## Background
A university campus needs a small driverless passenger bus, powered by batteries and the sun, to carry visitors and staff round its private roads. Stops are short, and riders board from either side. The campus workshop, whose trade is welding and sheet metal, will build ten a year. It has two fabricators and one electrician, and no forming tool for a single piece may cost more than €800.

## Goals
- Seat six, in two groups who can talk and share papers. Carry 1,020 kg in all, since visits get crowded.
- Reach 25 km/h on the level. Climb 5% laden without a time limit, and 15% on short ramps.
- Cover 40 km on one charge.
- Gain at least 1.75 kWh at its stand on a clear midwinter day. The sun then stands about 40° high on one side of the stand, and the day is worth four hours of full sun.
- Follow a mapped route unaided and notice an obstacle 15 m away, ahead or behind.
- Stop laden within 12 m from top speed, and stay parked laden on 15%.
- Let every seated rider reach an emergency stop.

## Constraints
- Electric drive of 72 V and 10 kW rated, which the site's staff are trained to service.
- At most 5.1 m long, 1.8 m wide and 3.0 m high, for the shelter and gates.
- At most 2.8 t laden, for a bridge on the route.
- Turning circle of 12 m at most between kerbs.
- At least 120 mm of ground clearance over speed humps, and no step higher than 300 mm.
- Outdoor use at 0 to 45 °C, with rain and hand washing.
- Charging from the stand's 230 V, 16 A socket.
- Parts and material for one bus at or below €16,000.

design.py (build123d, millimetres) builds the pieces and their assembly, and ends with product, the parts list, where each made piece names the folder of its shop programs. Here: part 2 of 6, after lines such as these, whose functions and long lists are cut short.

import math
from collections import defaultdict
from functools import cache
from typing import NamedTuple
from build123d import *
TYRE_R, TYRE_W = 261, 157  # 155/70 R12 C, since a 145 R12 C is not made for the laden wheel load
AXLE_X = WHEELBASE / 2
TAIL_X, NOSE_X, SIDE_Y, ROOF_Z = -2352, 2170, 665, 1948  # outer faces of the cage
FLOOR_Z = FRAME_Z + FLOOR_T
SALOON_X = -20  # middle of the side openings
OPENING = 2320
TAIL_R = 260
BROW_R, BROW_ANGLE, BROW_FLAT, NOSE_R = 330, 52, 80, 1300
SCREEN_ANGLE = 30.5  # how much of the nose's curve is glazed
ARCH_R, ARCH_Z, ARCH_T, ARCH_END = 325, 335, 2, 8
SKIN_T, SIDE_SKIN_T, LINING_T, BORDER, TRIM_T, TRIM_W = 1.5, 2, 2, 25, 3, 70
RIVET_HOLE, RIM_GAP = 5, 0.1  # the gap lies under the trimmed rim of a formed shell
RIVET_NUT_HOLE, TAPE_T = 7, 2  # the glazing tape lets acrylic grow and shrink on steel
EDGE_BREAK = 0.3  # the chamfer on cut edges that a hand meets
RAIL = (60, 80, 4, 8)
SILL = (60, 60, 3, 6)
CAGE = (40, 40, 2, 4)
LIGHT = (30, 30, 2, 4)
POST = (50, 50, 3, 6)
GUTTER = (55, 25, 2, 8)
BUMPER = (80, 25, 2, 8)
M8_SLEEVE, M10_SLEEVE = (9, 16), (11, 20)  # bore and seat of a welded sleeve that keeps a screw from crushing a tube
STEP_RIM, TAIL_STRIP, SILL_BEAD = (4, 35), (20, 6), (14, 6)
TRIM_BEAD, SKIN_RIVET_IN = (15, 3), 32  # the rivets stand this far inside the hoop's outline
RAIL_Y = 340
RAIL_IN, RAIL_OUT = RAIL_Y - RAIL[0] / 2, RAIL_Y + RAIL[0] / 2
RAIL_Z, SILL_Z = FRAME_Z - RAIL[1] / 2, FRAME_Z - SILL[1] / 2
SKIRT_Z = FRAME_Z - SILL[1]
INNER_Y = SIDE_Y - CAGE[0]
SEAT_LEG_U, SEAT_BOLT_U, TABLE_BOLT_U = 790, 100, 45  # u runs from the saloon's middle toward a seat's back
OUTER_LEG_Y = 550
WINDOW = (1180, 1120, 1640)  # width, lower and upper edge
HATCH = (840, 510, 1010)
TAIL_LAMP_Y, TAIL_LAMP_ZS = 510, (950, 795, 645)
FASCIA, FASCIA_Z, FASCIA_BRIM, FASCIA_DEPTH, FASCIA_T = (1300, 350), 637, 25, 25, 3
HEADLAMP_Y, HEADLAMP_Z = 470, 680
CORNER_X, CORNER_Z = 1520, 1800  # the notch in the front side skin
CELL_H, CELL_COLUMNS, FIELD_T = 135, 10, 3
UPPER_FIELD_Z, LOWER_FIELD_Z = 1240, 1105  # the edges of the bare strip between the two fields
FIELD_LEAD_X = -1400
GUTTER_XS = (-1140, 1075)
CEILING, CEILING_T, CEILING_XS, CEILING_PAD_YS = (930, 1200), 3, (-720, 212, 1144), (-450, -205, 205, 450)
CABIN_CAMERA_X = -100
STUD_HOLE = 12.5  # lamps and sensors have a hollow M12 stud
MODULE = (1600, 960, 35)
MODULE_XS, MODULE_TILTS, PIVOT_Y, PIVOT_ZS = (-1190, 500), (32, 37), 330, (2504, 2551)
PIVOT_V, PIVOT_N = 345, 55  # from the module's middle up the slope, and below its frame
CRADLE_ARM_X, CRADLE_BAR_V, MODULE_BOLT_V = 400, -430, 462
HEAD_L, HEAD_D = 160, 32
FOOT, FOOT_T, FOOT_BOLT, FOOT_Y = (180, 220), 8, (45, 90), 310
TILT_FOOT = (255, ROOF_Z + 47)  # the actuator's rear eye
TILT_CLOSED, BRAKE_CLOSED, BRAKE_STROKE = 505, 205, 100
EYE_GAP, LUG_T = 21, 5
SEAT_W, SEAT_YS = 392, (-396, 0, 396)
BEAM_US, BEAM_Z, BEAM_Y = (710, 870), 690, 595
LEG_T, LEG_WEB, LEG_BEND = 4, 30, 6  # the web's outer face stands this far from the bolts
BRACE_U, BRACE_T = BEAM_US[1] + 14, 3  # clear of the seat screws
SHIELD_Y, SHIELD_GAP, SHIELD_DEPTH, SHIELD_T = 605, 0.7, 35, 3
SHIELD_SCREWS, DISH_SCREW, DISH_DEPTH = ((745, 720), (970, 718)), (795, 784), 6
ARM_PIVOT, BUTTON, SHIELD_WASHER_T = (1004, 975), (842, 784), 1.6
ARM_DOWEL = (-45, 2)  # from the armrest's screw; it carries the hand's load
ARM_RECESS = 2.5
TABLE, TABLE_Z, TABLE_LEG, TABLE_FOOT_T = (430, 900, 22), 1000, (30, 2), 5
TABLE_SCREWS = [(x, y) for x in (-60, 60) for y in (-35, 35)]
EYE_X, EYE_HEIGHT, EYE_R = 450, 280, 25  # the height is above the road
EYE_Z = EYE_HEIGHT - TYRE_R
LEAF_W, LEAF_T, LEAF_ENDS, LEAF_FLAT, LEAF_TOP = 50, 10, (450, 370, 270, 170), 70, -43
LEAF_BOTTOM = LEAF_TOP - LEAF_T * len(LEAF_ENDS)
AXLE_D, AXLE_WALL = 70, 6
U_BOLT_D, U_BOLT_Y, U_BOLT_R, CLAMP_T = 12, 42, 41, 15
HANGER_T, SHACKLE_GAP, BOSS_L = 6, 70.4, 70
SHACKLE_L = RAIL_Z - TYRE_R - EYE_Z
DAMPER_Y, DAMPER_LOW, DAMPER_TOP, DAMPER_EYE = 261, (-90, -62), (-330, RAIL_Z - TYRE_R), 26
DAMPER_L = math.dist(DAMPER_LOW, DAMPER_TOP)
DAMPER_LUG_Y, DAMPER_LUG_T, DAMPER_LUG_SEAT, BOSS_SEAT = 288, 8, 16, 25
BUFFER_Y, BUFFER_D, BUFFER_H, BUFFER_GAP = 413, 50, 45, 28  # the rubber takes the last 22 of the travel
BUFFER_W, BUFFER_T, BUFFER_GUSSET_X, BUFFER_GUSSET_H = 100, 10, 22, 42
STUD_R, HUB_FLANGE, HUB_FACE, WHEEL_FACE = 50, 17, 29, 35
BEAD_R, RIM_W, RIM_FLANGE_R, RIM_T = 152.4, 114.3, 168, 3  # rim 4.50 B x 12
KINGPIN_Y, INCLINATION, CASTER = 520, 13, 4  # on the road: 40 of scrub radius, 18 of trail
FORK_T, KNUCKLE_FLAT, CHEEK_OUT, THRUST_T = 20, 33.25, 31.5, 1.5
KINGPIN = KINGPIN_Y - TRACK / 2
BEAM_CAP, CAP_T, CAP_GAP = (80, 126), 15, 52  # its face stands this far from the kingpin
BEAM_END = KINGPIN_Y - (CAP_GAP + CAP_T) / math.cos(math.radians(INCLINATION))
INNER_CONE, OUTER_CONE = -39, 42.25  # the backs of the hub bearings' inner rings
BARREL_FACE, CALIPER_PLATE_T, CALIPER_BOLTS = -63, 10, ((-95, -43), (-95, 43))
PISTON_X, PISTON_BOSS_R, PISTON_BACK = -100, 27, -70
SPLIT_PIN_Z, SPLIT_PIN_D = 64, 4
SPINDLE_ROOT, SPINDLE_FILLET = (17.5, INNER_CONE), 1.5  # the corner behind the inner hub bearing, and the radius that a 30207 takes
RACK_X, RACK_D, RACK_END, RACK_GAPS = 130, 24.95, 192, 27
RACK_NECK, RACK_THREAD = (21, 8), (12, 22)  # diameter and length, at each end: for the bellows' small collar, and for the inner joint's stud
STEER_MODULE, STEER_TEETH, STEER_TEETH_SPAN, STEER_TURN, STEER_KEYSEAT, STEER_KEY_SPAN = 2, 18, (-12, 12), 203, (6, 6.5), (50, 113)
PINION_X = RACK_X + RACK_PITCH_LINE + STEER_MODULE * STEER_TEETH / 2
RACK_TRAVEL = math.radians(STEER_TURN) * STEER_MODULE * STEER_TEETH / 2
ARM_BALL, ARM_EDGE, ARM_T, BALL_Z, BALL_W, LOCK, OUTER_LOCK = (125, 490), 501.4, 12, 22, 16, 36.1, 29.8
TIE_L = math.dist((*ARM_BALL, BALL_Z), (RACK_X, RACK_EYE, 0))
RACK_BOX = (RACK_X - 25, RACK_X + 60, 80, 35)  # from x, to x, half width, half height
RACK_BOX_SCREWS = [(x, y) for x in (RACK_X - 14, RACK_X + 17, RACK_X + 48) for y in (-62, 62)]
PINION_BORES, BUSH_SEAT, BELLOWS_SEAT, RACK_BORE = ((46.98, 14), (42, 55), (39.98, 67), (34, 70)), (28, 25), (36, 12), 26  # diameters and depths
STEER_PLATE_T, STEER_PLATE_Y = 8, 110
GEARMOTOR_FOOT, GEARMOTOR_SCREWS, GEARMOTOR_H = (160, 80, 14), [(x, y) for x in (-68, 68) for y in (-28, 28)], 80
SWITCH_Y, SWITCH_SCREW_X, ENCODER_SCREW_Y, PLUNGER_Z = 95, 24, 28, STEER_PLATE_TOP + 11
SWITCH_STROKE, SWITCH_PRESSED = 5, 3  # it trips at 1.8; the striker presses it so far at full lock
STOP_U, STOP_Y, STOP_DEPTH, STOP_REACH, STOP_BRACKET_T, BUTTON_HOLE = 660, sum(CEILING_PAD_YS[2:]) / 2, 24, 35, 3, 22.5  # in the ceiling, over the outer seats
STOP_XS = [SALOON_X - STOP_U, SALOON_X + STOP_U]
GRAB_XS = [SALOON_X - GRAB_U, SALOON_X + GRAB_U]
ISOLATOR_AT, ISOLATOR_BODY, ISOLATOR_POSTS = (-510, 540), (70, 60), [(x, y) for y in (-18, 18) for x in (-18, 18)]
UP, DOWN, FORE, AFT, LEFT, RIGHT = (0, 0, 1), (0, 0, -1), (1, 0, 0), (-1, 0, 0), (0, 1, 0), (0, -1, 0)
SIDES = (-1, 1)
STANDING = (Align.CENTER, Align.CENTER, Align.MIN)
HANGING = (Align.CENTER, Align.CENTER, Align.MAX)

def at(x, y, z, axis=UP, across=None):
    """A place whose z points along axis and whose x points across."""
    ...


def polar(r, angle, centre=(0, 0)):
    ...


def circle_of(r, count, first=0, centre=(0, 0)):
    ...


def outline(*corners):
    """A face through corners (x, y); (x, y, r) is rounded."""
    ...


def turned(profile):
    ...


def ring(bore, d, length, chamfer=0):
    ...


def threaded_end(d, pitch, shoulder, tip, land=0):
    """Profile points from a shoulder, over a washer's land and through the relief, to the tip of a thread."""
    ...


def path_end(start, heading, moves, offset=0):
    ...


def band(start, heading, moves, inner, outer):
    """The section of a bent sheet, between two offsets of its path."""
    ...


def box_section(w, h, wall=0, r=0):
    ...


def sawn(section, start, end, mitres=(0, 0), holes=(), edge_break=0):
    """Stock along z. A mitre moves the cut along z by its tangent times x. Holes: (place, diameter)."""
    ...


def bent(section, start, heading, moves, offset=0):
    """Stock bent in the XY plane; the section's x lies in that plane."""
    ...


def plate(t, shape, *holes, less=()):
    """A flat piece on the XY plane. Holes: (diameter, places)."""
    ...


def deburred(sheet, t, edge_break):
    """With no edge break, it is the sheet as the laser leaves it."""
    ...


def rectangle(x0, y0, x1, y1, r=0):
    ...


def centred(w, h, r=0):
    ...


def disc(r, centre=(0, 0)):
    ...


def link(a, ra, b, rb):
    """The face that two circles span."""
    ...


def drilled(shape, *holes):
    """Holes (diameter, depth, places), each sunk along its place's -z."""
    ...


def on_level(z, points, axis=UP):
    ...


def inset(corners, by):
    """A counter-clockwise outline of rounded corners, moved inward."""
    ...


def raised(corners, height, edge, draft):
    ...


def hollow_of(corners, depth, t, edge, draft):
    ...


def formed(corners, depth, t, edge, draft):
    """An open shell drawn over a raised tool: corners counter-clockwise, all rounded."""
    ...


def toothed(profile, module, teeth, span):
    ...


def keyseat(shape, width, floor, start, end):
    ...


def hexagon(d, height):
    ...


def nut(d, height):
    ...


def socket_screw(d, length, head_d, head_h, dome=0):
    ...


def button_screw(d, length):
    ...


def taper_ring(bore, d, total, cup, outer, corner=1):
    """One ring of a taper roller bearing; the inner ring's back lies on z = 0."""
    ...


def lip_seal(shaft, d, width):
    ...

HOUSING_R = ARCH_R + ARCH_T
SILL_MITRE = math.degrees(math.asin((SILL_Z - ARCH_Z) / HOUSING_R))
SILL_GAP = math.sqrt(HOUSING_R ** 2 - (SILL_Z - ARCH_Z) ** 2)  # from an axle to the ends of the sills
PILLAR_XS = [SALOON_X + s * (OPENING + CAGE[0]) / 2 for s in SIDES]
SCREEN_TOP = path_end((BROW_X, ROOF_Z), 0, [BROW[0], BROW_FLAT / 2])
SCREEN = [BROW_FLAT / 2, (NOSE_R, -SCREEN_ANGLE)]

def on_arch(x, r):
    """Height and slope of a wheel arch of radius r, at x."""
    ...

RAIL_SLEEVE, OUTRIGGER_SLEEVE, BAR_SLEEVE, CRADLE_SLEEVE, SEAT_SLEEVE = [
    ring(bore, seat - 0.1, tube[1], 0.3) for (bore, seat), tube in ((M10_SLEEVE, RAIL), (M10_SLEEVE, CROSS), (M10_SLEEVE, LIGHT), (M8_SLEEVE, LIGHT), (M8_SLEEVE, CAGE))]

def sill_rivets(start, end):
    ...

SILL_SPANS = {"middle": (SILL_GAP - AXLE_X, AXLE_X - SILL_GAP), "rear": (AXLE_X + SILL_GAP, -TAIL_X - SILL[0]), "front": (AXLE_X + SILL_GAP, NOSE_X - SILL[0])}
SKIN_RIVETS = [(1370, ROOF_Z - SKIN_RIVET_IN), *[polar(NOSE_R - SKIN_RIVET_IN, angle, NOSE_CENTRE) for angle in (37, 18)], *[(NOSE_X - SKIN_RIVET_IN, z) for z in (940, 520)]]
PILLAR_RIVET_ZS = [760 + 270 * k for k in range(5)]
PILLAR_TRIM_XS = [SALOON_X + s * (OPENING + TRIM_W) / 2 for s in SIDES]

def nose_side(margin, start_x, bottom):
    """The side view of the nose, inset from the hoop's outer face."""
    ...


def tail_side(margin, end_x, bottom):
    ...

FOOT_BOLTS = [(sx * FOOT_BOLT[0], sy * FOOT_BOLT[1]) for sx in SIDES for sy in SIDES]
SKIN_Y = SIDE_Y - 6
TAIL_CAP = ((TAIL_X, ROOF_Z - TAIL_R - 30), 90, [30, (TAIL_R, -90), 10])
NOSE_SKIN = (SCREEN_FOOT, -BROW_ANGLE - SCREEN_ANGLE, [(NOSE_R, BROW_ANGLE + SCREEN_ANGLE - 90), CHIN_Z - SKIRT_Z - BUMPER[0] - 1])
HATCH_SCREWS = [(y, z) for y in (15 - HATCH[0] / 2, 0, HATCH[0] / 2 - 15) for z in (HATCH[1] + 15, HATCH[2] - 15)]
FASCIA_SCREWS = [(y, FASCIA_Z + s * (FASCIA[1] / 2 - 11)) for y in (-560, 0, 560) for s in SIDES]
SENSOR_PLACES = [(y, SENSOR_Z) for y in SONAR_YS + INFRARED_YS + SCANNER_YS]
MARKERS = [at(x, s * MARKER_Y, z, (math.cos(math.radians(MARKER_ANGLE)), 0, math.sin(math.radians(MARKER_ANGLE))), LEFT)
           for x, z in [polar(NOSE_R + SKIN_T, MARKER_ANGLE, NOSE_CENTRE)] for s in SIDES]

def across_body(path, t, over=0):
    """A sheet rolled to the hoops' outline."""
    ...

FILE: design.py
def make_windscreen_tape():
    lap = 18
    clear = band(path_end(SCREEN_TOP, -BROW_ANGLE, [lap]), -BROW_ANGLE, [SCREEN[0] - lap, (NOSE_R, math.degrees(lap / NOSE_R) - SCREEN_ANGLE)], -1, TAPE_T + 1)
    with BuildPart() as tape:
        add(across_body((SCREEN_TOP, -BROW_ANGLE, SCREEN), TAPE_T))
        extrude(Plane.XZ * clear, INNER_Y, both=True, mode=Mode.SUBTRACT)
    return tape.part


def make_nose_skin(edge_break=EDGE_BREAK):
    w, h = FASCIA[0] - 2 * FASCIA_BRIM - 20, FASCIA[1] - 2 * FASCIA_BRIM - 10
    with BuildPart() as skin:
        add(across_body(NOSE_SKIN, SKIN_T))
        extrude(at(NOSE_X, 0, FASCIA_Z, FORE) * centred(w, h, 30), 5, both=True, mode=Mode.SUBTRACT)  # service opening
    return drilled(deburred(skin.part, SKIN_T, edge_break), (RIVET_NUT_HOLE, 5, [at(NOSE_X + 3, y, z, FORE) for y, z in FASCIA_SCREWS]), (STUD_HOLE, 5, [m * Pos(0, 0, 1) for m in MARKERS]))


def tail_opening(w, low, high):
    return rectangle(30 - w / 2, low + 30, w / 2 - 30, high - 30, 25)


def make_tail_skin(edge_break=EDGE_BREAK):
    openings = [tail_opening(*WINDOW), tail_opening(*HATCH)]
    lamps = [(s * TAIL_LAMP_Y, z) for s in SIDES for z in TAIL_LAMP_ZS]
    skin = plate(SKIN_T, rectangle(-SKIN_Y, SKIRT_Z, SKIN_Y, TAIL_CAP[0][1]), (STUD_HOLE, lamps), (RIVET_NUT_HOLE, HATCH_SCREWS), (BUTTON_HOLE, [ISOLATOR_AT]), less=openings)
    return deburred(skin, SKIN_T, edge_break)


def make_tail_hatch(edge_break=EDGE_BREAK):
    hatch = plate(SKIN_T, rectangle(-HATCH[0] / 2, HATCH[1], HATCH[0] / 2, HATCH[2], 20), (5.5, HATCH_SCREWS), (STUD_HOLE, SENSOR_PLACES))
    return deburred(hatch, SKIN_T, edge_break)


def window_outline():
    return rectangle(-WINDOW[0] / 2, WINDOW[1], WINDOW[0] / 2, WINDOW[2], 30)


def make_rear_window():
    return plate(4, window_outline())


def make_window_tape():
    return plate(TAPE_T, window_outline(), less=[tail_opening(*WINDOW)])


def make_tail_strip():
    return sawn(box_section(*TAIL_STRIP), -INNER_Y, INNER_Y)


def pad_corners(w, h):
    return [(sx * w / 2, sy * h / 2, 45) for sx, sy in ((-1, -1), (1, -1), (1, 1), (-1, 1))]


FASCIA_DRAW, CEILING_DRAW = (FASCIA_DEPTH, FASCIA_T, 12, 20), (14, CEILING_T, 9, 20)  # depth, wall, edge radius, draft
FASCIA_PAD, CEILING_PAD = pad_corners(*[size - 2 * FASCIA_BRIM for size in FASCIA]), pad_corners(840, 190)


def make_nose_fascia():
    with BuildPart() as fascia:
        extrude(centred(*FASCIA), FASCIA_T)
        add(raised(FASCIA_PAD, FASCIA_DEPTH, *FASCIA_DRAW[2:]))
        add(hollow_of(FASCIA_PAD, *FASCIA_DRAW), mode=Mode.SUBTRACT)
    studs = [(y, z - FASCIA_Z) for y, z in SENSOR_PLACES + [(s * HEADLAMP_Y, HEADLAMP_Z) for s in (-1, 0, 1)]]
    return drilled(fascia.part, (STUD_HOLE, FASCIA_T, on_level(FASCIA_DEPTH, studs)), (5.5, FASCIA_T, on_level(FASCIA_T, [(y, z - FASCIA_Z) for y, z in FASCIA_SCREWS])))


def make_ceiling_pad():
    return formed(CEILING_PAD, *CEILING_DRAW)


def make_ceiling_panel():
    return plate(CEILING_T, centred(*CEILING, 3), (STUD_HOLE, [(0, 0)]))


def with_stop_holes(k):
    return drilled(make_ceiling_panel(), (BUTTON_HOLE, CEILING_T, on_level(CEILING_T, [(x - CEILING_XS[k], s * STOP_Y) for x in (STOP_XS[k], GRAB_XS[k]) for s in SIDES])))


def make_rear_ceiling_panel():
    return with_stop_holes(0)


def make_camera_ceiling_panel():
    return drilled(with_stop_holes(1), (STUD_HOLE, CEILING_T, [Pos(CABIN_CAMERA_X - CEILING_XS[1], 0, CEILING_T)]))


def make_bumper():
    return sawn(box_section(*BUMPER), -SIDE_Y, SIDE_Y)


def side_skin(shape, s, which, *holes, less=()):
    rivets = [(PILLAR_XS[s > 0], z) for z in PILLAR_RIVET_ZS] + [(s * x, SILL_Z) for x in sill_rivets(*SILL_SPANS[which])]
    return plate(SIDE_SKIN_T, shape, (RIVET_HOLE, rivets), *holes, less=[disc(HOUSING_R, (s * AXLE_X, ARCH_Z)), *less])


FIELD_LEADS = [(FIELD_LEAD_X, UPPER_FIELD_Z + 60), (FIELD_LEAD_X - 60, LOWER_FIELD_Z - 30)]


def make_rear_side_skin(edge_break=EDGE_BREAK):  # the cell fields' leads are potted in their holes with sealant
    skin = side_skin(tail_side(BORDER, SALOON_X - OPENING / 2, SKIRT_Z + 6), -1, "rear", (12, FIELD_LEADS))
    return deburred(skin, SIDE_SKIN_T, edge_break)


def make_front_side_skin(edge_break=EDGE_BREAK):
    skin = side_skin(nose_side(BORDER, SALOON_X + OPENING / 2, SKIRT_Z + 6), 1, "front", (RIVET_HOLE, SKIN_RIVETS), less=[rectangle(CORNER_X, CORNER_Z, NOSE_X, ROOF_Z + 20, 3)])
    return deburred(skin, SIDE_SKIN_T, edge_break)


LINING_FOOT = ARCH_Z + HOUSING_R + 5


def make_rear_lining():
    return plate(LINING_T, tail_side(CAGE[0] + 3, PILLAR_XS[0] - CAGE[0] / 2 - 3, LINING_FOOT), (12, FIELD_LEADS))


def make_front_lining():
    return plate(LINING_T, nose_side(CAGE[0] + 3, PILLAR_XS[1] + CAGE[0] / 2 + 3, LINING_FOOT), less=[rectangle(CORNER_X, CORNER_Z, NOSE_X, ROOF_Z + 20, 3)])


def pillar_trim_sizes(k):
    return (*on_arch(PILLAR_TRIM_XS[k], HOUSING_R), ROOF_Z - BORDER)


def pillar_trim(k):
    foot, slope, top = pillar_trim_sizes(k)
    return sawn(box_section(TRIM_W, TRIM_T), foot, top, (slope, 0), [(at(PILLAR_XS[k] - PILLAR_TRIM_XS[k], 0, z, LEFT), RIVET_HOLE) for z in PILLAR_RIVET_ZS])


def make_rear_pillar_trim():
    return pillar_trim(0)


def make_front_pillar_trim():
    return pillar_trim(1)


SILL_TRIM = (80, 60, TRIM_T)  # angle: down the side, over the floor
END_TRIM_W = 75
END_TRIM_RISE = 6  # of its middle above the rivets
SILL_TRIM_SPANS = {"middle": (SILL_SPANS["middle"][0] - 14, SILL_SPANS["middle"][1] + 14), "rear": (SILL_SPANS["rear"][0], -TAIL_X - BORDER), "front": (SILL_SPANS["front"][0], NOSE_X - BORDER)}


def make_saloon_sill_trim():
    """x points down from the angle's corner, y inward."""
    w, h, t = SILL_TRIM
    section = outline((0, 0), (w, 0), (w, t), (t, t), (t, h), (0, h))
    rivets = [(at(FLOOR_Z + t - SILL_Z, 0, z, LEFT), RIVET_HOLE) for z in sill_rivets(*SILL_SPANS["middle"])]
    return sawn(section, *SILL_TRIM_SPANS["middle"], (SILL_MITRE + 2, -SILL_MITRE - 2), rivets)


def end_sill_trim(which):
    rivets = [(at(-END_TRIM_RISE, 0, z, LEFT), RIVET_HOLE) for z in sill_rivets(*SILL_SPANS[which])]
    return sawn(box_section(END_TRIM_W, TRIM_T), *SILL_TRIM_SPANS[which], (-SILL_MITRE, 0), rivets)


def make_rear_sill_trim():
    return end_sill_trim("rear")


def make_front_sill_trim():
    return end_sill_trim("front")


def make_front_sill_bead():
    return sawn(box_section(*SILL_BEAD), SILL_GAP + AXLE_X - 14, NOSE_X - BORDER)


def make_saloon_sill_bead():
    return sawn(box_section(*TRIM_BEAD), *SILL_SPANS["middle"])


def make_pillar_bead():
    return sawn(box_section(*TRIM_BEAD), LINING_FOOT, ROOF_Z - BORDER)


def make_bumper_plug():
    with BuildPart() as plug:
        extrude(centred(*BUMPER[:2], BUMPER[3]), 4)
        extrude(centred(BUMPER[0] - 2 * BUMPER[2], BUMPER[1] - 2 * BUMPER[2], BUMPER[3] - BUMPER[2]), -14)
    return plug.part


def make_gutter(edge_break=EDGE_BREAK):
    return sawn(box_section(*GUTTER), *GUTTER_XS, edge_break=edge_break)


def blind_rivet(grip):
    return turned([(1.4, 2), (3.3, 1.6), (5, 0.7), (5, 0), (2.4, 0), (2.4, -grip), (3.5, -grip), (3.5, -grip - 2.5), (2.5, -grip - 4.8), (1.4, -grip - 4.8)])


def make_pillar_rivet():
    return blind_rivet(TRIM_T + SIDE_SKIN_T + CAGE[2])


def make_end_sill_rivet():
    return blind_rivet(TRIM_T + SIDE_SKIN_T + SILL[2])


def make_saloon_sill_rivet():
    return blind_rivet(TRIM_T + SILL[2])


def make_skin_rivet():
    return blind_rivet(SIDE_SKIN_T + CAGE[2])


def make_step_rivet():
    return blind_rivet(STEP_RIM[0])


def make_cover_screw():
    return button_screw(5, 16)


def make_panel_screw():
    return socket_screw(4.2, 13, 8, 3.2, 1.4)


def make_deck_screw():
    return button_screw(5, 25)


# ---------------------------------------------------------------- cell fields
FIELD_END = SALOON_X - OPENING / 2 - TRIM_W - 2
FIELD_INSET = BORDER + 14


def field_cells(upper):
    """Middles of a side field's cells; the corner and the wheel arch take some away."""
    pitch = (FIELD_END - TAIL_X - FIELD_INSET - 6) / CELL_COLUMNS
    column = lambda c: FIELD_END - 3 - (CELL_COLUMNS - c - 0.5) * pitch
    if upper:
        return pitch, [(column(c), UPPER_FIELD_Z + (r + 0.5) * (CELL_H - 2)) for c in range(CELL_COLUMNS) for r in range(5 - (c < 2))]
    return pitch, [(column(c), LOWER_FIELD_Z - (r + 0.5) * (CELL_H - 2)) for c in range(CELL_COLUMNS) for r in range(4 - (c > 6))]


def cell_field(backing, upper):
    pitch, cells = field_cells(upper)
    with BuildPart() as field:
        extrude(Pos(0, 0, 0.5) * backing, FIELD_T - 1, dir=UP)
        with Locations(*cells):
            Box(pitch - 3, CELL_H - 7, FIELD_T, align=STANDING)
    return field.part


def ribbons(upper):
    """Two tinned ribbons up each column of cells, and the strip that joins them."""
    pitch, cells = field_cells(upper)
    edge = UPPER_FIELD_Z + 4 if upper else LOWER_FIELD_Z - 4
    far = {x: (max if upper else min)(z + (60 if upper else -60) for u, z in cells if u == x) for x, _ in cells}
    with BuildPart() as ribbon:
        with BuildSketch():
            add(rectangle(min(far) - pitch / 4 - 1, edge - 1, max(far) + pitch / 4 + 1, edge + 1))
            add([rectangle(x + s * pitch / 4 - 1, min(edge, z), x + s * pitch / 4 + 1, max(edge, z)) for x, z in far.items() for s in SIDES])
        extrude(amount=0.3)
    return ribbon.part


def make_upper_cell_field():
    return cell_field(tail_side(FIELD_INSET, FIELD_END, UPPER_FIELD_Z), True)


def make_lower_cell_field():
    return cell_field(rectangle(TAIL_X + FIELD_INSET, FLOOR_Z + 2, FIELD_END, LOWER_FIELD_Z) - disc(HOUSING_R + 4, (-AXLE_X, ARCH_Z)), False)


def make_upper_cell_ribbons():
    return ribbons(True)


def make_lower_cell_ribbons():
    return ribbons(False)


def make_tail_cell_field():
    centre = (TAIL_X + TAIL_R, ROOF_Z - TAIL_R)
    arc = lambda first, sweep_by, t: Plane.XZ * band(polar(TAIL_R, 180 - first, centre), 90 - first, [(TAIL_R, -sweep_by)], SKIN_T, SKIN_T + t)
    with BuildPart() as field:
        extrude(arc(2, 87, 2), 610, both=True)
        add([Pos(0, 110 * c, 0) * extrude(arc(3 + 28.5 * r, 27.5, 2.6), 53, both=True, mode=Mode.PRIVATE) for r in range(3) for c in range(-5, 6)])
    return field.part


# ---------------------------------------------------------------- roof modules; a cradle's origin is its pivot
def make_module_frame():
    length, width, depth = MODULE
    with BuildPart() as frame:
        Box(length, width, depth, align=STANDING)
        for rim, low, high in ((32, 0, MODULE_WALL), (MODULE_WALL, MODULE_WALL, depth - 7), (6, depth - 7, depth - 5), (14, depth - 5, depth)):
            with Locations((0, 0, low)):
                Box(length - 2 * rim, width - 2 * rim, high - low, align=STANDING, mode=Mode.SUBTRACT)
    return drilled(frame.part, (9, MODULE_WALL, on_level(MODULE_WALL, MODULE_BOLTS)))


MODULE_BOLTS = [(sx * CRADLE_ARM_X, sy * MODULE_BOLT_V) for sx in SIDES for sy in SIDES]
JUNCTION_X, MODULE_WALL = 520, 2


def make_module_laminate():
    length, width, depth = MODULE
    with BuildPart() as laminate:
        with Locations((0, 0, depth - 7)):
            Box(length - 12, width - 12, 2, align=STANDING)
            Box(length - 28, width - 28, 4.5, align=STANDING)
        with Locations((JUNCTION_X, 0, depth - 7)):
            Box(110, 130, 22, align=HANGING)  # junction box
    return laminate.part


def make_module_cells():
    with BuildPart() as cells:
        with BuildSketch(Plane.XY.offset(MODULE[2] - 2.5)):
            with GridLocations(155, 153, 10, 6):
                Rectangle(151, 149)
            with GridLocations(0, 153, 1, 6):
                Rectangle(1500, 2)
            with Locations((-697.5, 0)):
                Rectangle(2, 800)
        extrude(amount=0.8)
    return cells.part


def make_cradle_arm(edge_break=EDGE_BREAK):
    return sawn(box_section(*LIGHT), -MODULE[1] / 2, MODULE[1] / 2, holes=[(at(0, 0, s * MODULE_BOLT_V, LEFT), M8_SLEEVE[1]) for s in SIDES], edge_break=edge_break)


def make_cradle_sleeve():
    return turned(CRADLE_SLEEVE)


def make_cradle_bar():
    return sawn(box_section(*LIGHT), LIGHT[0] / 2 - CRADLE_ARM_X, CRADLE_ARM_X - LIGHT[0] / 2)


LUG_RISE = PIVOT_N - LIGHT[1]
PIVOT_LUG_T = 8


def hanging_lug(t, r, hole):
    return plate(t, outline((-r, LUG_RISE), (-r, -r, r), (r, -r, r), (r, LUG_RISE)), (hole, [(0, 0)]))


def make_pivot_lug():
    return hanging_lug(PIVOT_LUG_T, 18, 16)


def make_rod_lug():
    return hanging_lug(LUG_T, 13, 6.4)


FOOT_TOP = ROOF_Z + SKIN_T + FOOT_T
POST_TOPS = [z - HEAD_D / 2 - 6 for z in PIVOT_ZS]


def make_post_foot():
    return plate(FOOT_T, centred(*FOOT, 15), (11, FOOT_BOLTS))


def make_rear_post():
    return sawn(box_section(*POST), FOOT_TOP, POST_TOPS[0])


def make_front_post():
    return sawn(box_section(*POST), FOOT_TOP, POST_TOPS[1])


def make_post_cap():
    return plate(6, centred(130, POST[1] + 6, 6))


def standing_lug(rise, heel, r=12, hole=6.4):
    """Its pin is the origin; the pull is along -x, where its edge is upright."""
    return plate(LUG_T, outline((-r, -rise), (heel, -rise), (r, r, r - 1), (-r, r, r - 1)), (hole, [(0, 0)]))


def make_foot_lug():
    return standing_lug(TILT_FOOT[1] - FOOT_TOP, 35)


POST_HEAD = ring(18, HEAD_D, HEAD_L, 0.5)
PIVOT_SPAN = HEAD_L + 1 + 2 * PIVOT_LUG_T
PIVOT_PIN = [(0, 6), (12, 6, 1), (12, 0), (7.975, 0), (7.975, -PIVOT_SPAN, 0.6), *threaded_end(12, 1.75, -PIVOT_SPAN, -PIVOT_SPAN - 20, 2)]


def make_post_head():
    return turned(POST_HEAD)


def make_pivot_pin():
    return turned(PIVOT_PIN)


def make_pivot_bush():
    return turned(ring(16, 18, 20))


def actuator_housing(closed, motor_r, motor_l):
    """The rear eye is the origin, its pin along y; the motor lies at -x."""
    motor = (-21 - motor_r, 0)
    with BuildPart() as housing:
        extrude(Pos(0, 0, 14) * link((0, 0), 22, motor, motor_r + 5), 30, dir=UP)
        fillet(housing.edges().group_by(Axis.Z)[0] + housing.edges().group_by(Axis.Z)[-1], 2.5)
        Box(20, 20, 16, align=STANDING)
        Cylinder(10, 20, rotation=(90, 0, 0))
        Cylinder(3.2, 20, rotation=(90, 0, 0), mode=Mode.SUBTRACT)
        add(turned([(10.15, 44), (16.5, 44), (16.5, closed - 31), (18, closed - 31), (18, closed - 17, 1), (10.15, closed - 17)]))
        with Locations((*motor, 44)):
            add(turned([(0, 0), (motor_r, 0), (motor_r, motor_l, 3), (0, motor_l)]))
    return housing.part


def actuator_rod(closed):
    """Drawn fully in."""
    return drilled(turned([(0, 44), (10, 44), (10, closed + 10, 2), (0, closed + 10)]), (6.4, 20, [at(0, 10, closed, LEFT)]))


def make_tilt_actuator():
    return actuator_housing(TILT_CLOSED, 17, 58)


def make_tilt_actuator_rod():
    return actuator_rod(TILT_CLOSED)


def make_roof_gland():
    with BuildPart() as box:
        extrude(centred(90, 90, 15), 120)
        fillet(box.edges().group_by(Axis.Z)[-1], 12)
        extrude(centred(76, 76, 8), 112, mode=Mode.SUBTRACT)
    return drilled(box.part, (20, 10, [at(0, 45, 30, LEFT)]))


# ---------------------------------------------------------------- seats and table; a seat row is drawn in u and height
SEAT_BASE = BEAM_Z + CAGE[1]
SEAT_SCREW_Y = 120
SEAT_SCREWS = [(u, s * SEAT_SCREW_Y) for u in BEAM_US for s in SIDES]
SHIELD = [(1040, 938, 12), (938, 938, 12), (926, 838, 90), (790, 828, 200), (645, 815, 38), (668, 700, 50), (850, 660, 400), (998, 685, 45), (1036, 850, 300)]
DISH, DISH_DRAFT = [(700, 761, 22), (885, 761, 22), (885, 807, 22), (700, 807, 22)], 55
DISH_FLOOR, SHELL_WALL = SHIELD_DEPTH - DISH_DEPTH, (SHIELD_T, 8, 5)  # wall, edge radius, draft
PEDESTAL_FOOT, PEDESTAL_WAIST, PEDESTAL_DEPTH = 144, 122, 22
LEG_H = BEAM_Z - FLOOR_Z


def make_seat_beam():
    return sawn(box_section(*CAGE), -BEAM_Y, BEAM_Y, holes=[(at(0, 0, y + s * SEAT_SCREW_Y, LEFT), M8_SLEEVE[1]) for y in SEAT_YS for s in SIDES])


def make_seat_sleeve():
    return turned(SEAT_SLEEVE)


def make_seat_leg():
    """Its web stands at +y of the bolts."""
    r = LEG_BEND + LEG_T
    section = band((-18, 0), 0, [18 + LEG_WEB - r, (r, 90), LEG_H - r], 0, LEG_T)
    with BuildPart() as leg:
        extrude(Plane.YZ * section, PEDESTAL_FOOT, both=True)
        for s in SIDES:
            waist = outline(*handed([(PEDESTAL_FOOT, 26), (200, 26), (200, 300), (PEDESTAL_WAIST, 300), (PEDESTAL_WAIST, 70, 60)], s))
            extrude(Plane.XZ * waist, 60, both=True, mode=Mode.SUBTRACT)
        extrude(Plane.XZ * rectangle(-60, 60, 60, 185, 30), 60, both=True, mode=Mode.SUBTRACT)
    return drilled(leg.part, (11, LEG_T, on_level(LEG_T, [(k * SEAT_BOLT_U, 0) for k in (-1, 0, 1)])))


def make_seat_brace():  # between an inner and an outer leg, under the rear beam
    return plate(BRACE_T, rectangle(RAIL_Y + LEG_WEB, FLOOR_Z + 15, OUTER_LEG_Y + LEG_WEB - LEG_T, BEAM_Z, 3))

def make_seat_end_plate():
    shape = outline((682, 704, 8), (985, 704, 15), (1026, 900, 60), (1026, 1003, 22), (942, 998, 16), (942, 958, 14), (968, 950, 6), (950, 810, 60), (682, 805, 15))
    return plate(SHIELD_Y - BEAM_Y, shape, (10, [ARM_PIVOT]), (12, [(ARM_PIVOT[0] + ARM_DOWEL[0], ARM_PIVOT[1] + ARM_DOWEL[1])]))


SHIELD_SPACER, DISH_SPACER = [ring(6, 16, face - SHIELD_T + SHIELD_GAP, 0.5) for face in (SHIELD_DEPTH, DISH_FLOOR)]


def make_shield_spacer():
    return turned(SHIELD_SPACER)


def make_dish_spacer():
    return turned(DISH_SPACER)


def handed(corners, hand):
    return [(hand * x, *rest) for x, *rest in corners]


def shield_form(under):
    """The shield's solid, so far under its outer face; a dish holds the button."""
    dish = raised(inset(DISH, -under * math.tan(math.radians(45 - DISH_DRAFT / 2))), DISH_DEPTH, 3 + under, DISH_DRAFT)
    with BuildPart() as form:
        add(hollow_of(SHIELD, SHIELD_DEPTH, under, *SHELL_WALL[1:]))
        add(dish.mirror(Plane.XY.offset((SHIELD_DEPTH - under) / 2)), mode=Mode.SUBTRACT)
    return form.part


def make_left_seat_shield():
    with BuildPart() as shield:
        add(shield_form(0))
        add(shield_form(SHIELD_T), mode=Mode.SUBTRACT)
    return drilled(shield.part, (6.5, SHIELD_T, on_level(SHIELD_DEPTH, SHIELD_SCREWS) + on_level(DISH_FLOOR, [DISH_SCREW])))


def make_right_seat_shield():
    with BuildPart() as shield:
        add(make_left_seat_shield())
        mirror(about=Plane.YZ, mode=Mode.REPLACE)
    return shield.part


PEDESTAL_SIDE = [(PEDESTAL_FOOT + 8, 2, 14), (PEDESTAL_WAIST, 62, 60), (PEDESTAL_WAIST, LEG_H - 2, 14)]
PEDESTAL = PEDESTAL_SIDE + handed(PEDESTAL_SIDE, -1)[::-1]


def make_pedestal_cover():
    return formed(PEDESTAL, PEDESTAL_DEPTH, *SHELL_WALL)


def make_recline_button():  # a dummy: the seat backs are fixed
    with BuildPart() as button:
        extrude(centred(50, 26, 8), 8)
        fillet(button.edges().group_by(Axis.Z)[-1], 2.5)
    return button.part


ARM_W = 40
ARM_TOP = [(-40, 28), (-180, 58), (-295, 62)]


def armrest(inner):
    """Its screw is the origin; the dowel's hole lies in the face toward the seat. It does not fold"""
    with BuildPart() as arm:
        extrude(outline((32, -32, 30), (32, 28, 28), *ARM_TOP, (-295, 50, 5), (-185, 36, 300), (-40, -32, 60)), ARM_W / 2, both=True)
        extrude(Pos(0, 0, -inner * ARM_W / 2) * outline((25, -25, 23), (25, 21, 21), (-41, 21), (-170, 47, 3), (-172, 38, 3), (-38, -25, 50)), ARM_RECESS, both=True, mode=Mode.SUBTRACT)
    return drilled(arm.part, (14.2, ARM_W, [Pos(0, 0, ARM_W / 2)]), (12.3, 15, [at(*ARM_DOWEL, inner * ARM_W / 2, (0, 0, inner))]))


def make_left_armrest():
    return armrest(-1)


def make_right_armrest():
    return armrest(1)


ARMREST_SLEEVE = ring(10.2, 13.9, ARM_W - ARM_RECESS, 0.3)


def make_armrest_sleeve():
    return turned(ARMREST_SLEEVE)


def make_armrest_washer():
    return turned(ring(10.5, 30, ARM_RECESS))


def make_armrest_dowel():
    return turned([(0, 0), (6, 0, 1.2), (6, 24, 1.2), (0, 24)])


def make_armrest_pad():
    with BuildPart() as pad:
        extrude(outline(*ARM_TOP, (-295, 80, 8), (-180, 78, 300), (-30, 46, 8)), ARM_W / 2 + 3, both=True)
    return pad.part


def padded(panel, bolster, edge):
    """An upholstered part: a panel between two fuller bolsters, with a piped seam round each side."""
    seam = 0.3 * edge
    piping = outline(*bolster).outer_wire().offset_2d(-seam)
    with BuildPart() as part:
        for corners, middle, half in ((panel, 0, SEAT_W / 2 - 50), (bolster, SEAT_W / 2 - 40, 40), (bolster, 40 - SEAT_W / 2, 40)):
            with BuildPart() as roll:
                extrude(Plane.XZ.offset(middle) * outline(*corners), half, both=True)
                fillet(roll.faces().sort_by(Axis.Y)[0].edges() + roll.faces().sort_by(Axis.Y)[-1].edges(), edge)
        for s in SIDES:
            path = Plane.XZ.offset(s * (SEAT_W / 2 - seam)) * piping
            sweep(Plane(path @ 0, x_dir=(0, s, 0), z_dir=path % 0) * disc(3), path)
    return part.part


def make_seat_cushion():
    panel = [(496, SEAT_BASE, 30), (935, SEAT_BASE, 30), (935, 850, 30), (720, 886, 500), (490, 872, 60)]
    bolster = [(502, SEAT_BASE + 2, 30), (930, SEAT_BASE + 2, 30), (930, 880, 30), (730, 915, 500), (496, 884, 55)]
    return drilled(padded(panel, bolster, 22), (8, 25, on_level(SEAT_BASE, SEAT_SCREWS, DOWN)))


BACK_LINE = [(1020, 800), (1042, 960), (1098, 1090), (1200, 1260), (1226, 1400)]  # the seat back's rear face


def make_seat_back():
    rear = [(*BACK_LINE[0], 26), (*BACK_LINE[1], 200), (*BACK_LINE[2], 200), (*BACK_LINE[3], 26)]
    panel = [*rear, (1130, 1300, 26), (985, 1080, 300), (935, 960, 150), (935, 800, 26)]
    bolster = [*[(u - 2, z, r) for u, z, r in rear[:3]], (1208, 1285, 26), (1130, 1335, 26), (1090, 1240, 80), (1020, 1200, 80), (900, 1010, 130), (945, 870, 60), (945, 802, 26)]
    return padded(panel, bolster, 20) - cushion_room()


def cushion_room():
    return Solid.make_box(500, SEAT_W + 2, 190, Plane((435, -SEAT_W / 2 - 1, SEAT_BASE)))


def make_seat_shell():
    corners = [(1008, 765), (1032, 765), (1062, 955, 200), (1116, 1080, 200), (1218, 1250), (1190, 1268), (1075, 1090), (1020, 960)]
    with BuildPart() as shell:
        extrude(Plane.XZ * outline(*corners), SEAT_W / 2 + 1, both=True)
        extrude(Plane.XZ * outline((900, 765), (1015, 765), *BACK_LINE[:4], (1200, 1300), (900, 1300)), SEAT_W / 2 + 2, both=True, mode=Mode.SUBTRACT)
    return shell.part


def make_headrest():
    with BuildPart() as rest:
        extrude(Plane.XZ * outline((1045, 1215, 42), (1150, 1240, 42), (1215, 1400, 100), (1190, 1505, 45), (1045, 1495, 55), (1075, 1350, 100)), SEAT_W / 2 - 28, both=True)
        fillet(rest.faces().sort_by(Axis.Y)[0].edges() + rest.faces().sort_by(Axis.Y)[-1].edges(), 36)
        add(make_seat_back(), mode=Mode.SUBTRACT)
    return rest.part


TABLE_UNDER = TABLE_Z - TABLE[2]


def make_table_top():
    return drilled(plate(TABLE[2], centred(*TABLE[:2], 25)), (3, 16, [at(x, s * RAIL_Y + y, 0, DOWN) for x, y in TABLE_SCREWS for s in SIDES]))


def make_table_leg():
    with BuildSketch() as section:
        Circle(TABLE_LEG[0] / 2)
        Circle(TABLE_LEG[0] / 2 - TABLE_LEG[1], mode=Mode.SUBTRACT)
    return sawn(section.sketch, FLOOR_Z + TABLE_FOOT_T, TABLE_UNDER - TABLE_FOOT_T)


def make_table_foot():
    return plate(TABLE_FOOT_T, disc(65), (11, circle_of(TABLE_BOLT_U, 2)), (8, [(0, 0)]))


def make_table_bracket():
    return plate(TABLE_FOOT_T, centred(150, 100, 15), (5, TABLE_SCREWS))


def make_table_screw():
    return socket_screw(4.2, 19, 8, 3.2, 1.4)


LEAF_BORE = 16.05
LEAF_RISE = EYE_Z - (EYE_R - LEAF_T) - LEAF_TOP
LEAF_R = ((EYE_X - LEAF_FLAT) ** 2 + LEAF_RISE ** 2) / (2 * LEAF_RISE)


def leaf_half(start, eye_w):
    """The leaves from x = start to the eye, with the eye's bonded bush."""
    with BuildPart() as spring:
        with BuildSketch(Plane.XZ):
            for k, end in enumerate(LEAF_ENDS):
                turn = math.degrees(math.asin((end - LEAF_FLAT) / LEAF_R))
                add(band((start, LEAF_TOP), 0, [LEAF_FLAT - start] * (start < LEAF_FLAT) + [(LEAF_R, turn)], -(k + 1) * LEAF_T, 0))
            add(disc(EYE_R + 0.5, (EYE_X, EYE_Z)))
        extrude(amount=LEAF_W / 2, both=True)
        with Locations(at(EYE_X, 0, EYE_Z, LEFT)):
            Cylinder(15, eye_w)
            Cylinder(LEAF_BORE / 2, eye_w, mode=Mode.SUBTRACT)
    return spring.part


def make_leaf_spring():
    with BuildPart() as spring:
        add(leaf_half(-LEAF_FLAT, RAIL[0] - 0.4))
        with Locations((0, 0, LEAF_BOTTOM)):
            Cylinder(6.4, 8, align=HANGING)  # head of the centre bolt
    return spring.part


def make_leaf_spring_tail():
    return leaf_half(LEAF_FLAT, BOSS_L)


def make_spring_hanger():
    top = SKIRT_Z - 1 - TYRE_R - EYE_Z
    return plate(HANGER_T, outline((-55, top, 3), (-55, top - 25, 20), (-22, -24, 22), (22, -24, 22), (55, top - 25, 20), (55, top, 3)), (12.5, [(0, 0)]))


def make_shackle_plate():
    return plate(HANGER_T, link((0, 0), 19, (0, SHACKLE_L), 19), (12.5, [(0, 0), (0, SHACKLE_L)]))


SHACKLE_BOSS = ring(18, 24.9, BOSS_L, 0.5)
EYE_SLEEVE = ring(12.2, 15.95, RAIL[0], 0.4)
SHACKLE_SLEEVE = ring(12.2, 15.95, SHACKLE_GAP, 0.4)


def make_shackle_boss():
    return turned(SHACKLE_BOSS)


def make_eye_sleeve():
    return turned(EYE_SLEEVE)


def make_shackle_sleeve():
    return turned(SHACKLE_SLEEVE)


def make_spring_saddle():
    return plate(10, rectangle(-45, LEAF_TOP, 45, -16, 3), less=[disc(AXLE_D / 2)])


U_BOLT_LEG = -LEAF_BOTTOM + CLAMP_T + 22
U_BOLT = ((U_BOLT_R, -U_BOLT_LEG), 90, [U_BOLT_LEG, (U_BOLT_R, 180), U_BOLT_LEG])
U_BOLT_LEGS = [(sx * U_BOLT_R, sy * U_BOLT_Y) for sx in SIDES for sy in SIDES]


def make_u_bolt():
    return bent(disc(U_BOLT_D / 2), *U_BOLT)


def make_clamp_plate():
    return plate(CLAMP_T, centred(120, 120, 15), (13, [*U_BOLT_LEGS, (0, 0)]))


def make_damper_lug():
    return plate(DAMPER_LUG_T, outline((-8, -20), (-8, -42, 3), (-96, -90, 20), (-122, -52, 20), (-44, -4, 3), (-20, -4)), (DAMPER_LUG_SEAT, [DAMPER_LOW]), less=[disc(AXLE_D / 2)])


def damper_stud(root, shoulder):
    """root: the profile of what stands in the rail or the lug, up to the shoulder."""
    seat = shoulder + STUD_SEAT
    return [*root, (7.975, shoulder), (7.975, seat, 0.5), *threaded_end(12, 1.75, seat, seat + 21, 2)]


TOP_SHOULDER, LOW_SHOULDER = [y - DAMPER_Y - DAMPER_EYE / 2 - 0.2 for y in (RAIL_IN, DAMPER_LUG_Y - DAMPER_LUG_T)]
STUD_SEAT, TOP_ROOT_R, LOW_ROOT_R = DAMPER_EYE + 0.4, BOSS_SEAT / 2 - 0.1, DAMPER_LUG_SEAT / 2 - 0.15
TOP_STUD = damper_stud([(0, -RAIL[0]), (TOP_ROOT_R, -RAIL[0], 2), (TOP_ROOT_R, TOP_SHOULDER, 0.5)], TOP_SHOULDER)  # welded in both walls of the rail
LOW_STUD = damper_stud([(0, -DAMPER_LUG_T), (LOW_ROOT_R, -DAMPER_LUG_T, 2), (LOW_ROOT_R, 0), (12, 0, 1), (12, LOW_SHOULDER, 0.5)], LOW_SHOULDER)
DAMPER_DROOP, DAMPER_BUMP = 49.6, 50


def make_upper_damper_stud():
    return turned(TOP_STUD)


def make_lower_damper_stud():
    return turned(LOW_STUD)


def with_eye(shape, z):
    with BuildPart() as piece:
        add(shape)
        with Locations(at(0, 0, z, LEFT)):
            Cylinder(17, DAMPER_EYE)
            Cylinder(LEAF_BORE / 2, DAMPER_EYE, mode=Mode.SUBTRACT)
    return piece.part


def make_damper_tube():
    return with_eye(turned([(0, 14), (9, 14), (9, 26), (18, 30), (18, 200, 2), (6.05, 200), (6.05, 190), (14.05, 190), (14.05, 36), (0, 36)]), 0)


def make_damper_rod():
    piston, top = 190 - DAMPER_DROOP, DAMPER_L - 24
    return with_eye(turned([(0, piston - 14), (14, piston - 14), (14, piston), (6, piston), (6, top - 3), (20, top - 3), (20, 145), (21.5, 145), (21.5, top, 1), (9, top), (9, top + 10), (0, top + 10)]), DAMPER_L)


BUFFER_TOP, BUFFER_ROOT = TYRE_R + AXLE_D / 2 + BUFFER_GAP + BUFFER_H, RAIL_OUT - BUFFER_Y


def make_buffer_bracket():
    return plate(BUFFER_T, outline((-BUFFER_W / 2, BUFFER_ROOT), (BUFFER_W / 2, BUFFER_ROOT), (38, BUFFER_D / 2, 12), (-38, BUFFER_D / 2, 12)), (10, [(0, 0)]))


def make_buffer_gusset():
    return plate(BUFFER_T, outline((BUFFER_ROOT, 0), (18, 0), (18, 8, 3), (BUFFER_ROOT + 10, BUFFER_GUSSET_H, 3), (BUFFER_ROOT, BUFFER_GUSSET_H)))


def make_bump_stop():
    return turned([(0, 14), (5, 14), (5, 0), (BUFFER_D / 2, 0), (BUFFER_D / 2, -10), (19, -BUFFER_H, 2), (0, -BUFFER_H)])


def tube_section(d, wall):
    return disc(d / 2) - disc(d / 2 - wall)


# ---------------------------------------------------------------- wheels; z points outward from the tyre's middle
STUDS = circle_of(STUD_R, 4, 45)  # four M12 studs on a 100 circle
BEAD_Z, RIM_EDGE, RIM_BORE_R = RIM_W / 2, RIM_W / 2 + RIM_T, BEAD_R - RIM_T


def make_tyre():
    wall = TYRE_W / 2
    outer = [(BEAD_R, BEAD_Z), (RIM_FLANGE_R, BEAD_Z), (178, BEAD_Z + 13, 20), (210, wall + 2, 70), (TYRE_R - 8, wall - 7, 22), (TYRE_R, 45, 60)]
    inner = [(TYRE_R - 14, 41, 30), (TYRE_R - 20, wall - 16, 16), (210, wall - 7, 60), (180, BEAD_Z + 3, 20), (166, BEAD_Z - 10), (BEAD_R, BEAD_Z - 10)]
    other = lambda corners: [(r, -z, *rest) for r, z, *rest in corners[::-1]]
    with BuildPart() as tyre:
        revolve(Plane.XZ * outline(*outer, *other(outer), *other(inner), *inner), Axis.Z)
        for z in (-24, 0, 24):
            revolve(Plane.XZ * rectangle(TYRE_R - 6, z - 3, TYRE_R + 2, z + 3), Axis.Z, mode=Mode.SUBTRACT)
        with Locations(*[Rot(0, 0, 9 * k + 4.5) * Pos(TYRE_R - 2, 0, s * (wall - 15)) * Rot(0, -s * 18, 0) for k in range(40) for s in SIDES]):
            Box(16, 9, 40, mode=Mode.SUBTRACT)  # shoulder grooves
    return tyre.part


def make_wheel_rim():
    """A 4.50 B x 12 rim with its disc."""
    profile = [(RIM_FLANGE_R, RIM_EDGE), (RIM_FLANGE_R, BEAD_Z), (BEAD_R, BEAD_Z), (BEAD_R, 32), (138, 24), (138, -10), (BEAD_R, -20), (BEAD_R, -BEAD_Z),
               (RIM_FLANGE_R, -BEAD_Z), (RIM_FLANGE_R, -RIM_EDGE), (RIM_BORE_R, -RIM_EDGE), (RIM_BORE_R, -21.5), (135, -11.5), (135, 14),
               (116, 42), (95, 44), (72, WHEEL_FACE), (31.2, WHEEL_FACE), (31.2, WHEEL_FACE + 4), (71, WHEEL_FACE + 4), (94, 48), (118, 46), (135, 22), (135, 25.5), (RIM_BORE_R, 33.7), (RIM_BORE_R, RIM_EDGE)]
    return drilled(turned(profile), (13, 4, on_level(WHEEL_FACE + 4, STUDS)))


def make_wheel_cover():  # its spring clips are drawn as one ring
    """Its origin lies on the rim's edge."""
    face = [(0, 31), (44, 30, 8), (48, 25), (52, 29, 3), (58, 26), (96, 20, 60), (118, 6), (140, 4), (146, 13, 6), (160, 12, 10), (167, 0)]
    back = [(RIM_BORE_R, 0), (RIM_BORE_R, -14), (146.9, -14), (146.9, 1), (117, 3), (95, 17), (48, 22), (42, 27), (0, 28)]
    with BuildPart() as cover:
        revolve(Plane.XZ * outline(*face, *back), Axis.Z)
        for k in range(5):
            extrude(Pos(0, 0, -4) * band(polar(130, 72 * k + 12), 72 * k + 102, [(130, 48)], -7, 7), 20, dir=UP, mode=Mode.SUBTRACT)
        with BuildPart(mode=Mode.PRIVATE) as spoke:
            extrude(Pos(0, 0, 4) * outline((74, -12, 10), (150, -23, 10), (150, 23, 10), (74, 12, 10)), 23, dir=UP)
            fillet(spoke.edges().group_by(Axis.Z)[-1], 9)
        with PolarLocations(0, 5):
            add(spoke.part)
    return cover.part


def make_wheel_stud():  # its knurl is drawn plain
    return turned([(0, -4), (8, -4), (8, 0), (6, 0), (6, 40, 1), (0, 40)])


def make_wheel_nut():
    return nut(12, 13)


# ---------------------------------------------------------------- front axle
FORK_Z = AXLE_D / 2
KNUCKLE = [(0, KINGPIN - 32), (40, KINGPIN - 32, 2), (40, BARREL_FACE, 1), (25, BARREL_FACE), (25, INNER_CONE, 1), SPINDLE_ROOT, (SPINDLE_ROOT[0], -19), (12.5, 18), (12.5, 41, 0.5), *threaded_end(20, 1.5, 41, 70)]
KINGPIN_AXIS = Pos(0, 0, KINGPIN) * Rot(-90 - INCLINATION, 0, 0)  # in the knuckle, whose y is up
INNER_CUP_R, OUTER_CUP_R = 35.96, 25.96  # press fits
FRONT_HUB = [(INNER_CUP_R, INNER_CONE - 10, 1), (41.5, INNER_CONE - 10, 1), (41.5, HUB_FLANGE), (70, HUB_FLANGE, 1), (70, HUB_FACE, 1), (31, HUB_FACE), (31, 48, 1), (OUTER_CUP_R, 48, 0.5), (OUTER_CUP_R, OUTER_CONE - 16.25), (22, OUTER_CONE - 16.25),
             (22, -5), (31, -5), (31, INNER_CONE + 18.25), (INNER_CUP_R, INNER_CONE + 18.25)]
KINGPIN_SPAN = 2 * (FORK_Z + FORK_T)
KINGPIN_PROFILE = [(0, 6), (16, 6, 1), (16, 0), (12.48, 0), (12.48, -KINGPIN_SPAN, 0.5), *threaded_end(16, 2, -KINGPIN_SPAN, -KINGPIN_SPAN - 26)]


def make_front_beam():
    """x is up."""
    return sawn(tube_section(AXLE_D, AXLE_WALL), -BEAM_END, BEAM_END, (INCLINATION, -INCLINATION))


def make_beam_cap():
    return plate(CAP_T, centred(*BEAM_CAP, 5), (16, [(0, 0)]))


def make_kingpin_fork():
    return plate(FORK_T, outline((-35, -CAP_GAP), (35, -CAP_GAP), (20, 24, 23), (-20, 24, 23)), (25, [(0, 0)]))


def make_kingpin():
    return turned(KINGPIN_PROFILE)


def make_knuckle():
    with BuildPart() as knuckle:
        add(turned(KNUCKLE))
        fillet(knuckle.edges().filter_by(GeomType.CIRCLE).filter_by_position(Axis.Z, INNER_CONE - 0.1, INNER_CONE + 0.1).sort_by(SortBy.RADIUS)[0], SPINDLE_FILLET)
        with Locations(*[KINGPIN_AXIS * Rot(turn, 0, 0) * Pos(0, CHEEK_OUT, KNUCKLE_FLAT) for turn in (0, 180)]):
            Box(100, 80, 20, align=(Align.CENTER, Align.MAX, Align.MIN), mode=Mode.SUBTRACT)
        with Locations(KINGPIN_AXIS):
            Cylinder(14, 100, mode=Mode.SUBTRACT)
        with Locations(at(0, 0, SPLIT_PIN_Z, FORE), at(0, 0, SPLIT_PIN_Z, LEFT)):  # with the nut's six slots, twelve settings a turn
            Cylinder(SPLIT_PIN_D / 2, 30, mode=Mode.SUBTRACT)
    return knuckle.part


def make_kingpin_bush():
    return turned(ring(25, 28, 25))


def make_thrust_washer():
    return turned(ring(26, 44, THRUST_T))


def make_steering_arm():
    """At full lock its inner edge meets the beam cap's corner."""
    return plate(ARM_T, outline((40, ARM_EDGE), (88, ARM_EDGE, 25), (118, 468, 16), (145, 480, 14), (143, 504, 16), (40, 552)), (12, [ARM_BALL]))


def make_caliper_plate():
    piston = link((PISTON_X, 0), PISTON_BOSS_R + 1, (PISTON_X - 40, 0), PISTON_BOSS_R + 1)
    return plate(CALIPER_PLATE_T, outline((42, -42, 38), (42, 42, 38), (-112, 62, 16), (-112, -62, 16)), (50.4, [(0, 0)]), (11, CALIPER_BOLTS), less=[piston])


def make_front_hub():
    return drilled(turned(FRONT_HUB), (12, HUB_FACE - HUB_FLANGE, on_level(HUB_FACE, STUDS)))


def make_inner_hub_cone():
    return taper_ring(35, 72, 18.25, 15, False, SPINDLE_FILLET)


def make_inner_hub_cup():
    return taper_ring(35, 72, 18.25, 15, True)


def make_outer_hub_cone():
    return taper_ring(25, 52, 16.25, 13, False)


def make_outer_hub_cup():
    return taper_ring(25, 52, 16.25, 13, True)


def make_hub_seal():
    return lip_seal(50, 72, 8)


def make_hub_cap():
    return turned([(0, 25), (24, 25, 3), (24, 2), (28, 2), (28, 0), (26.15, 0), (26.15, -8, 0.5), (24.8, -8), (24.8, 0), (22.8, 0.8), (22.8, 23.8, 2.5), (0, 23.8)])


def make_spindle_washer():
    return turned(ring(21, 37, 3))


def make_spindle_nut():
    """A castle nut, DIN 935: it sets the bearings' play, and the split pin holds it."""
    with BuildPart() as castle:
        add(hexagon(20, 16))
        Cylinder(14, 22, align=STANDING)
        Cylinder(10, 22, align=STANDING, mode=Mode.SUBTRACT)
        with Locations(*[Pos(0, 0, 16) * Rot(0, 0, 60 * k) for k in range(3)]):
            Box(30, 4.5, 6, align=STANDING, mode=Mode.SUBTRACT)
    return castle.part


def make_split_pin():  # its two legs are drawn as one, bent round the nut
    with BuildPart() as pin:
        add(bent(disc(1.85), (-15, 0), 0, [28.5, (2.5, 90), 4]))
        with Locations((-17.7, 0)):
            Cylinder(3.7, 3.7)
            Cylinder(1.5, 4, mode=Mode.SUBTRACT)
    return pin.part


def make_brake_disc():
    profile = [(31.2, HUB_FACE), (31.2, WHEEL_FACE), (77, WHEEL_FACE, 2), (77, -12), (110, -12), (110, -22), (71, -22), (71, HUB_FACE)]
    return drilled(turned(profile), (13, 6, on_level(WHEEL_FACE, STUDS)))


def make_brake_caliper():
    back = BARREL_FACE + CALIPER_PLATE_T
    with BuildPart() as caliper:
        extrude(Pos(0, 0, back) * (disc(130) & rectangle(-140, -58, -80, 58, 8)), 26, dir=UP)
        extrude(Pos(0, 0, back) * (disc(130) & rectangle(-140, -42, -80, 42, 8)), 6 - back, dir=UP)
        extrude(Pos(0, 0, PISTON_BACK) * disc(PISTON_BOSS_R, (PISTON_X, 0)), 40, dir=UP)
        with Locations((0, 0, -17)):
            Cylinder(113, 11, mode=Mode.SUBTRACT)  # between the pads
    return drilled(caliper.part, (10, 23, on_level(back, CALIPER_BOLTS, DOWN)))


# ---------------------------------------------------------------- steering
PINION_SEATS = (8.506, 10.006)  # radii, m5; the gear motor slides on behind them
STEER_PINION = [(0, -33), (PINION_SEATS[0], -33, 0.5), (PINION_SEATS[0], -20), (11, -20), (11, -12), (20, -12), (20, 12), (13, 12), (13, 21), (PINION_SEATS[1], 21), (PINION_SEATS[1], 36),
                (9.99, 36), (9.99, STEER_KEY_SPAN[1] + 4, 1), (0, STEER_KEY_SPAN[1] + 4)]
RACK_HALF = [(RACK_D / 2, RACK_END - RACK_NECK[1], 0.5), (RACK_NECK[0] / 2, RACK_END - RACK_NECK[1]), (RACK_NECK[0] / 2, RACK_END, 0.5),
             (RACK_THREAD[0] / 2, RACK_END, 0.5), (RACK_THREAD[0] / 2, RACK_END - RACK_THREAD[1]), (0, RACK_END - RACK_THREAD[1])]
RACK = [(r, -z, *edge) for r, z, *edge in RACK_HALF[::-1]] + RACK_HALF
ROD_END_L, TIE_FLATS = 50, (13, 20)  # across the spanner flats, and their length
BALL_R, BALL_SEAT_R = 11.115, 11.145
TIE_HALF = TIE_L / 2 - ROD_END_L - 8
TIE_ROD = [*threaded_end(12, 1.75, -TIE_HALF + 6, -TIE_HALF - 28)[::-1], (8, -TIE_HALF + 6, 1), (8, TIE_HALF - 6, 1), *threaded_end(12, 1.75, TIE_HALF - 6, TIE_HALF + 28)]
SWITCH_SCREWS = [(RACK_X + sx * SWITCH_SCREW_X, sy * SWITCH_Y) for sy in SIDES for sx in SIDES]
PLUNGER_TIP = RACK_END - RACK_TRAVEL + SWITCH_PRESSED - SWITCH_Y


def make_steering_plate():
    end = PINION_X + GEARMOTOR_FOOT[0] / 2 + 5
    return plate(STEER_PLATE_T, outline((-15, -STEER_PLATE_Y, 8), (200, -STEER_PLATE_Y, 30), (end, -50, 15), (end, 50, 15), (200, STEER_PLATE_Y, 30), (-15, STEER_PLATE_Y, 8)),
                 (40, [(PINION_X, 0)]), (9, RACK_BOX_SCREWS + [(PINION_X + x, y) for x, y in GEARMOTOR_SCREWS]), (5, SWITCH_SCREWS))


def make_steering_gusset():
    return plate(HANGER_T, outline((22, AXLE_D / 2), (22, -34, 3), (40, -34, 10), (100, 20, 10), (100, AXLE_D / 2)), less=[disc(AXLE_D / 2)])


def make_rack_housing():
    """The pinion's axis is its origin."""
    x0, x1, half_w, half_h = RACK_BOX
    rack, reach = RACK_X - PINION_X, half_w + BELLOWS_SEAT[1]
    with BuildPart() as housing:
        with Locations(((x0 + x1) / 2 - PINION_X, 0, 0)):
            Box(x1 - x0, 2 * half_w, 2 * half_h)
        with Locations(at(rack, 0, 0, LEFT)):
            Cylinder(BELLOWS_SEAT[0] / 2, 2 * reach)
    top, ends = [Pos(0, 0, half_h)], [at(rack, s * reach, 0, (0, s, 0)) for s in SIDES]
    return drilled(housing.part, *[(*bore, top) for bore in PINION_BORES], (*BUSH_SEAT, ends), (RACK_BORE, reach, ends),
                   (8, 22, on_level(half_h, [(x - PINION_X, y) for x, y in RACK_BOX_SCREWS])), (5, 12, on_level(-half_h, [(0, s * ENCODER_SCREW_Y) for s in SIDES], DOWN)))


def make_steering_pinion():
    return keyseat(toothed(STEER_PINION, STEER_MODULE, STEER_TEETH, STEER_TEETH_SPAN), *STEER_KEYSEAT, *STEER_KEY_SPAN)
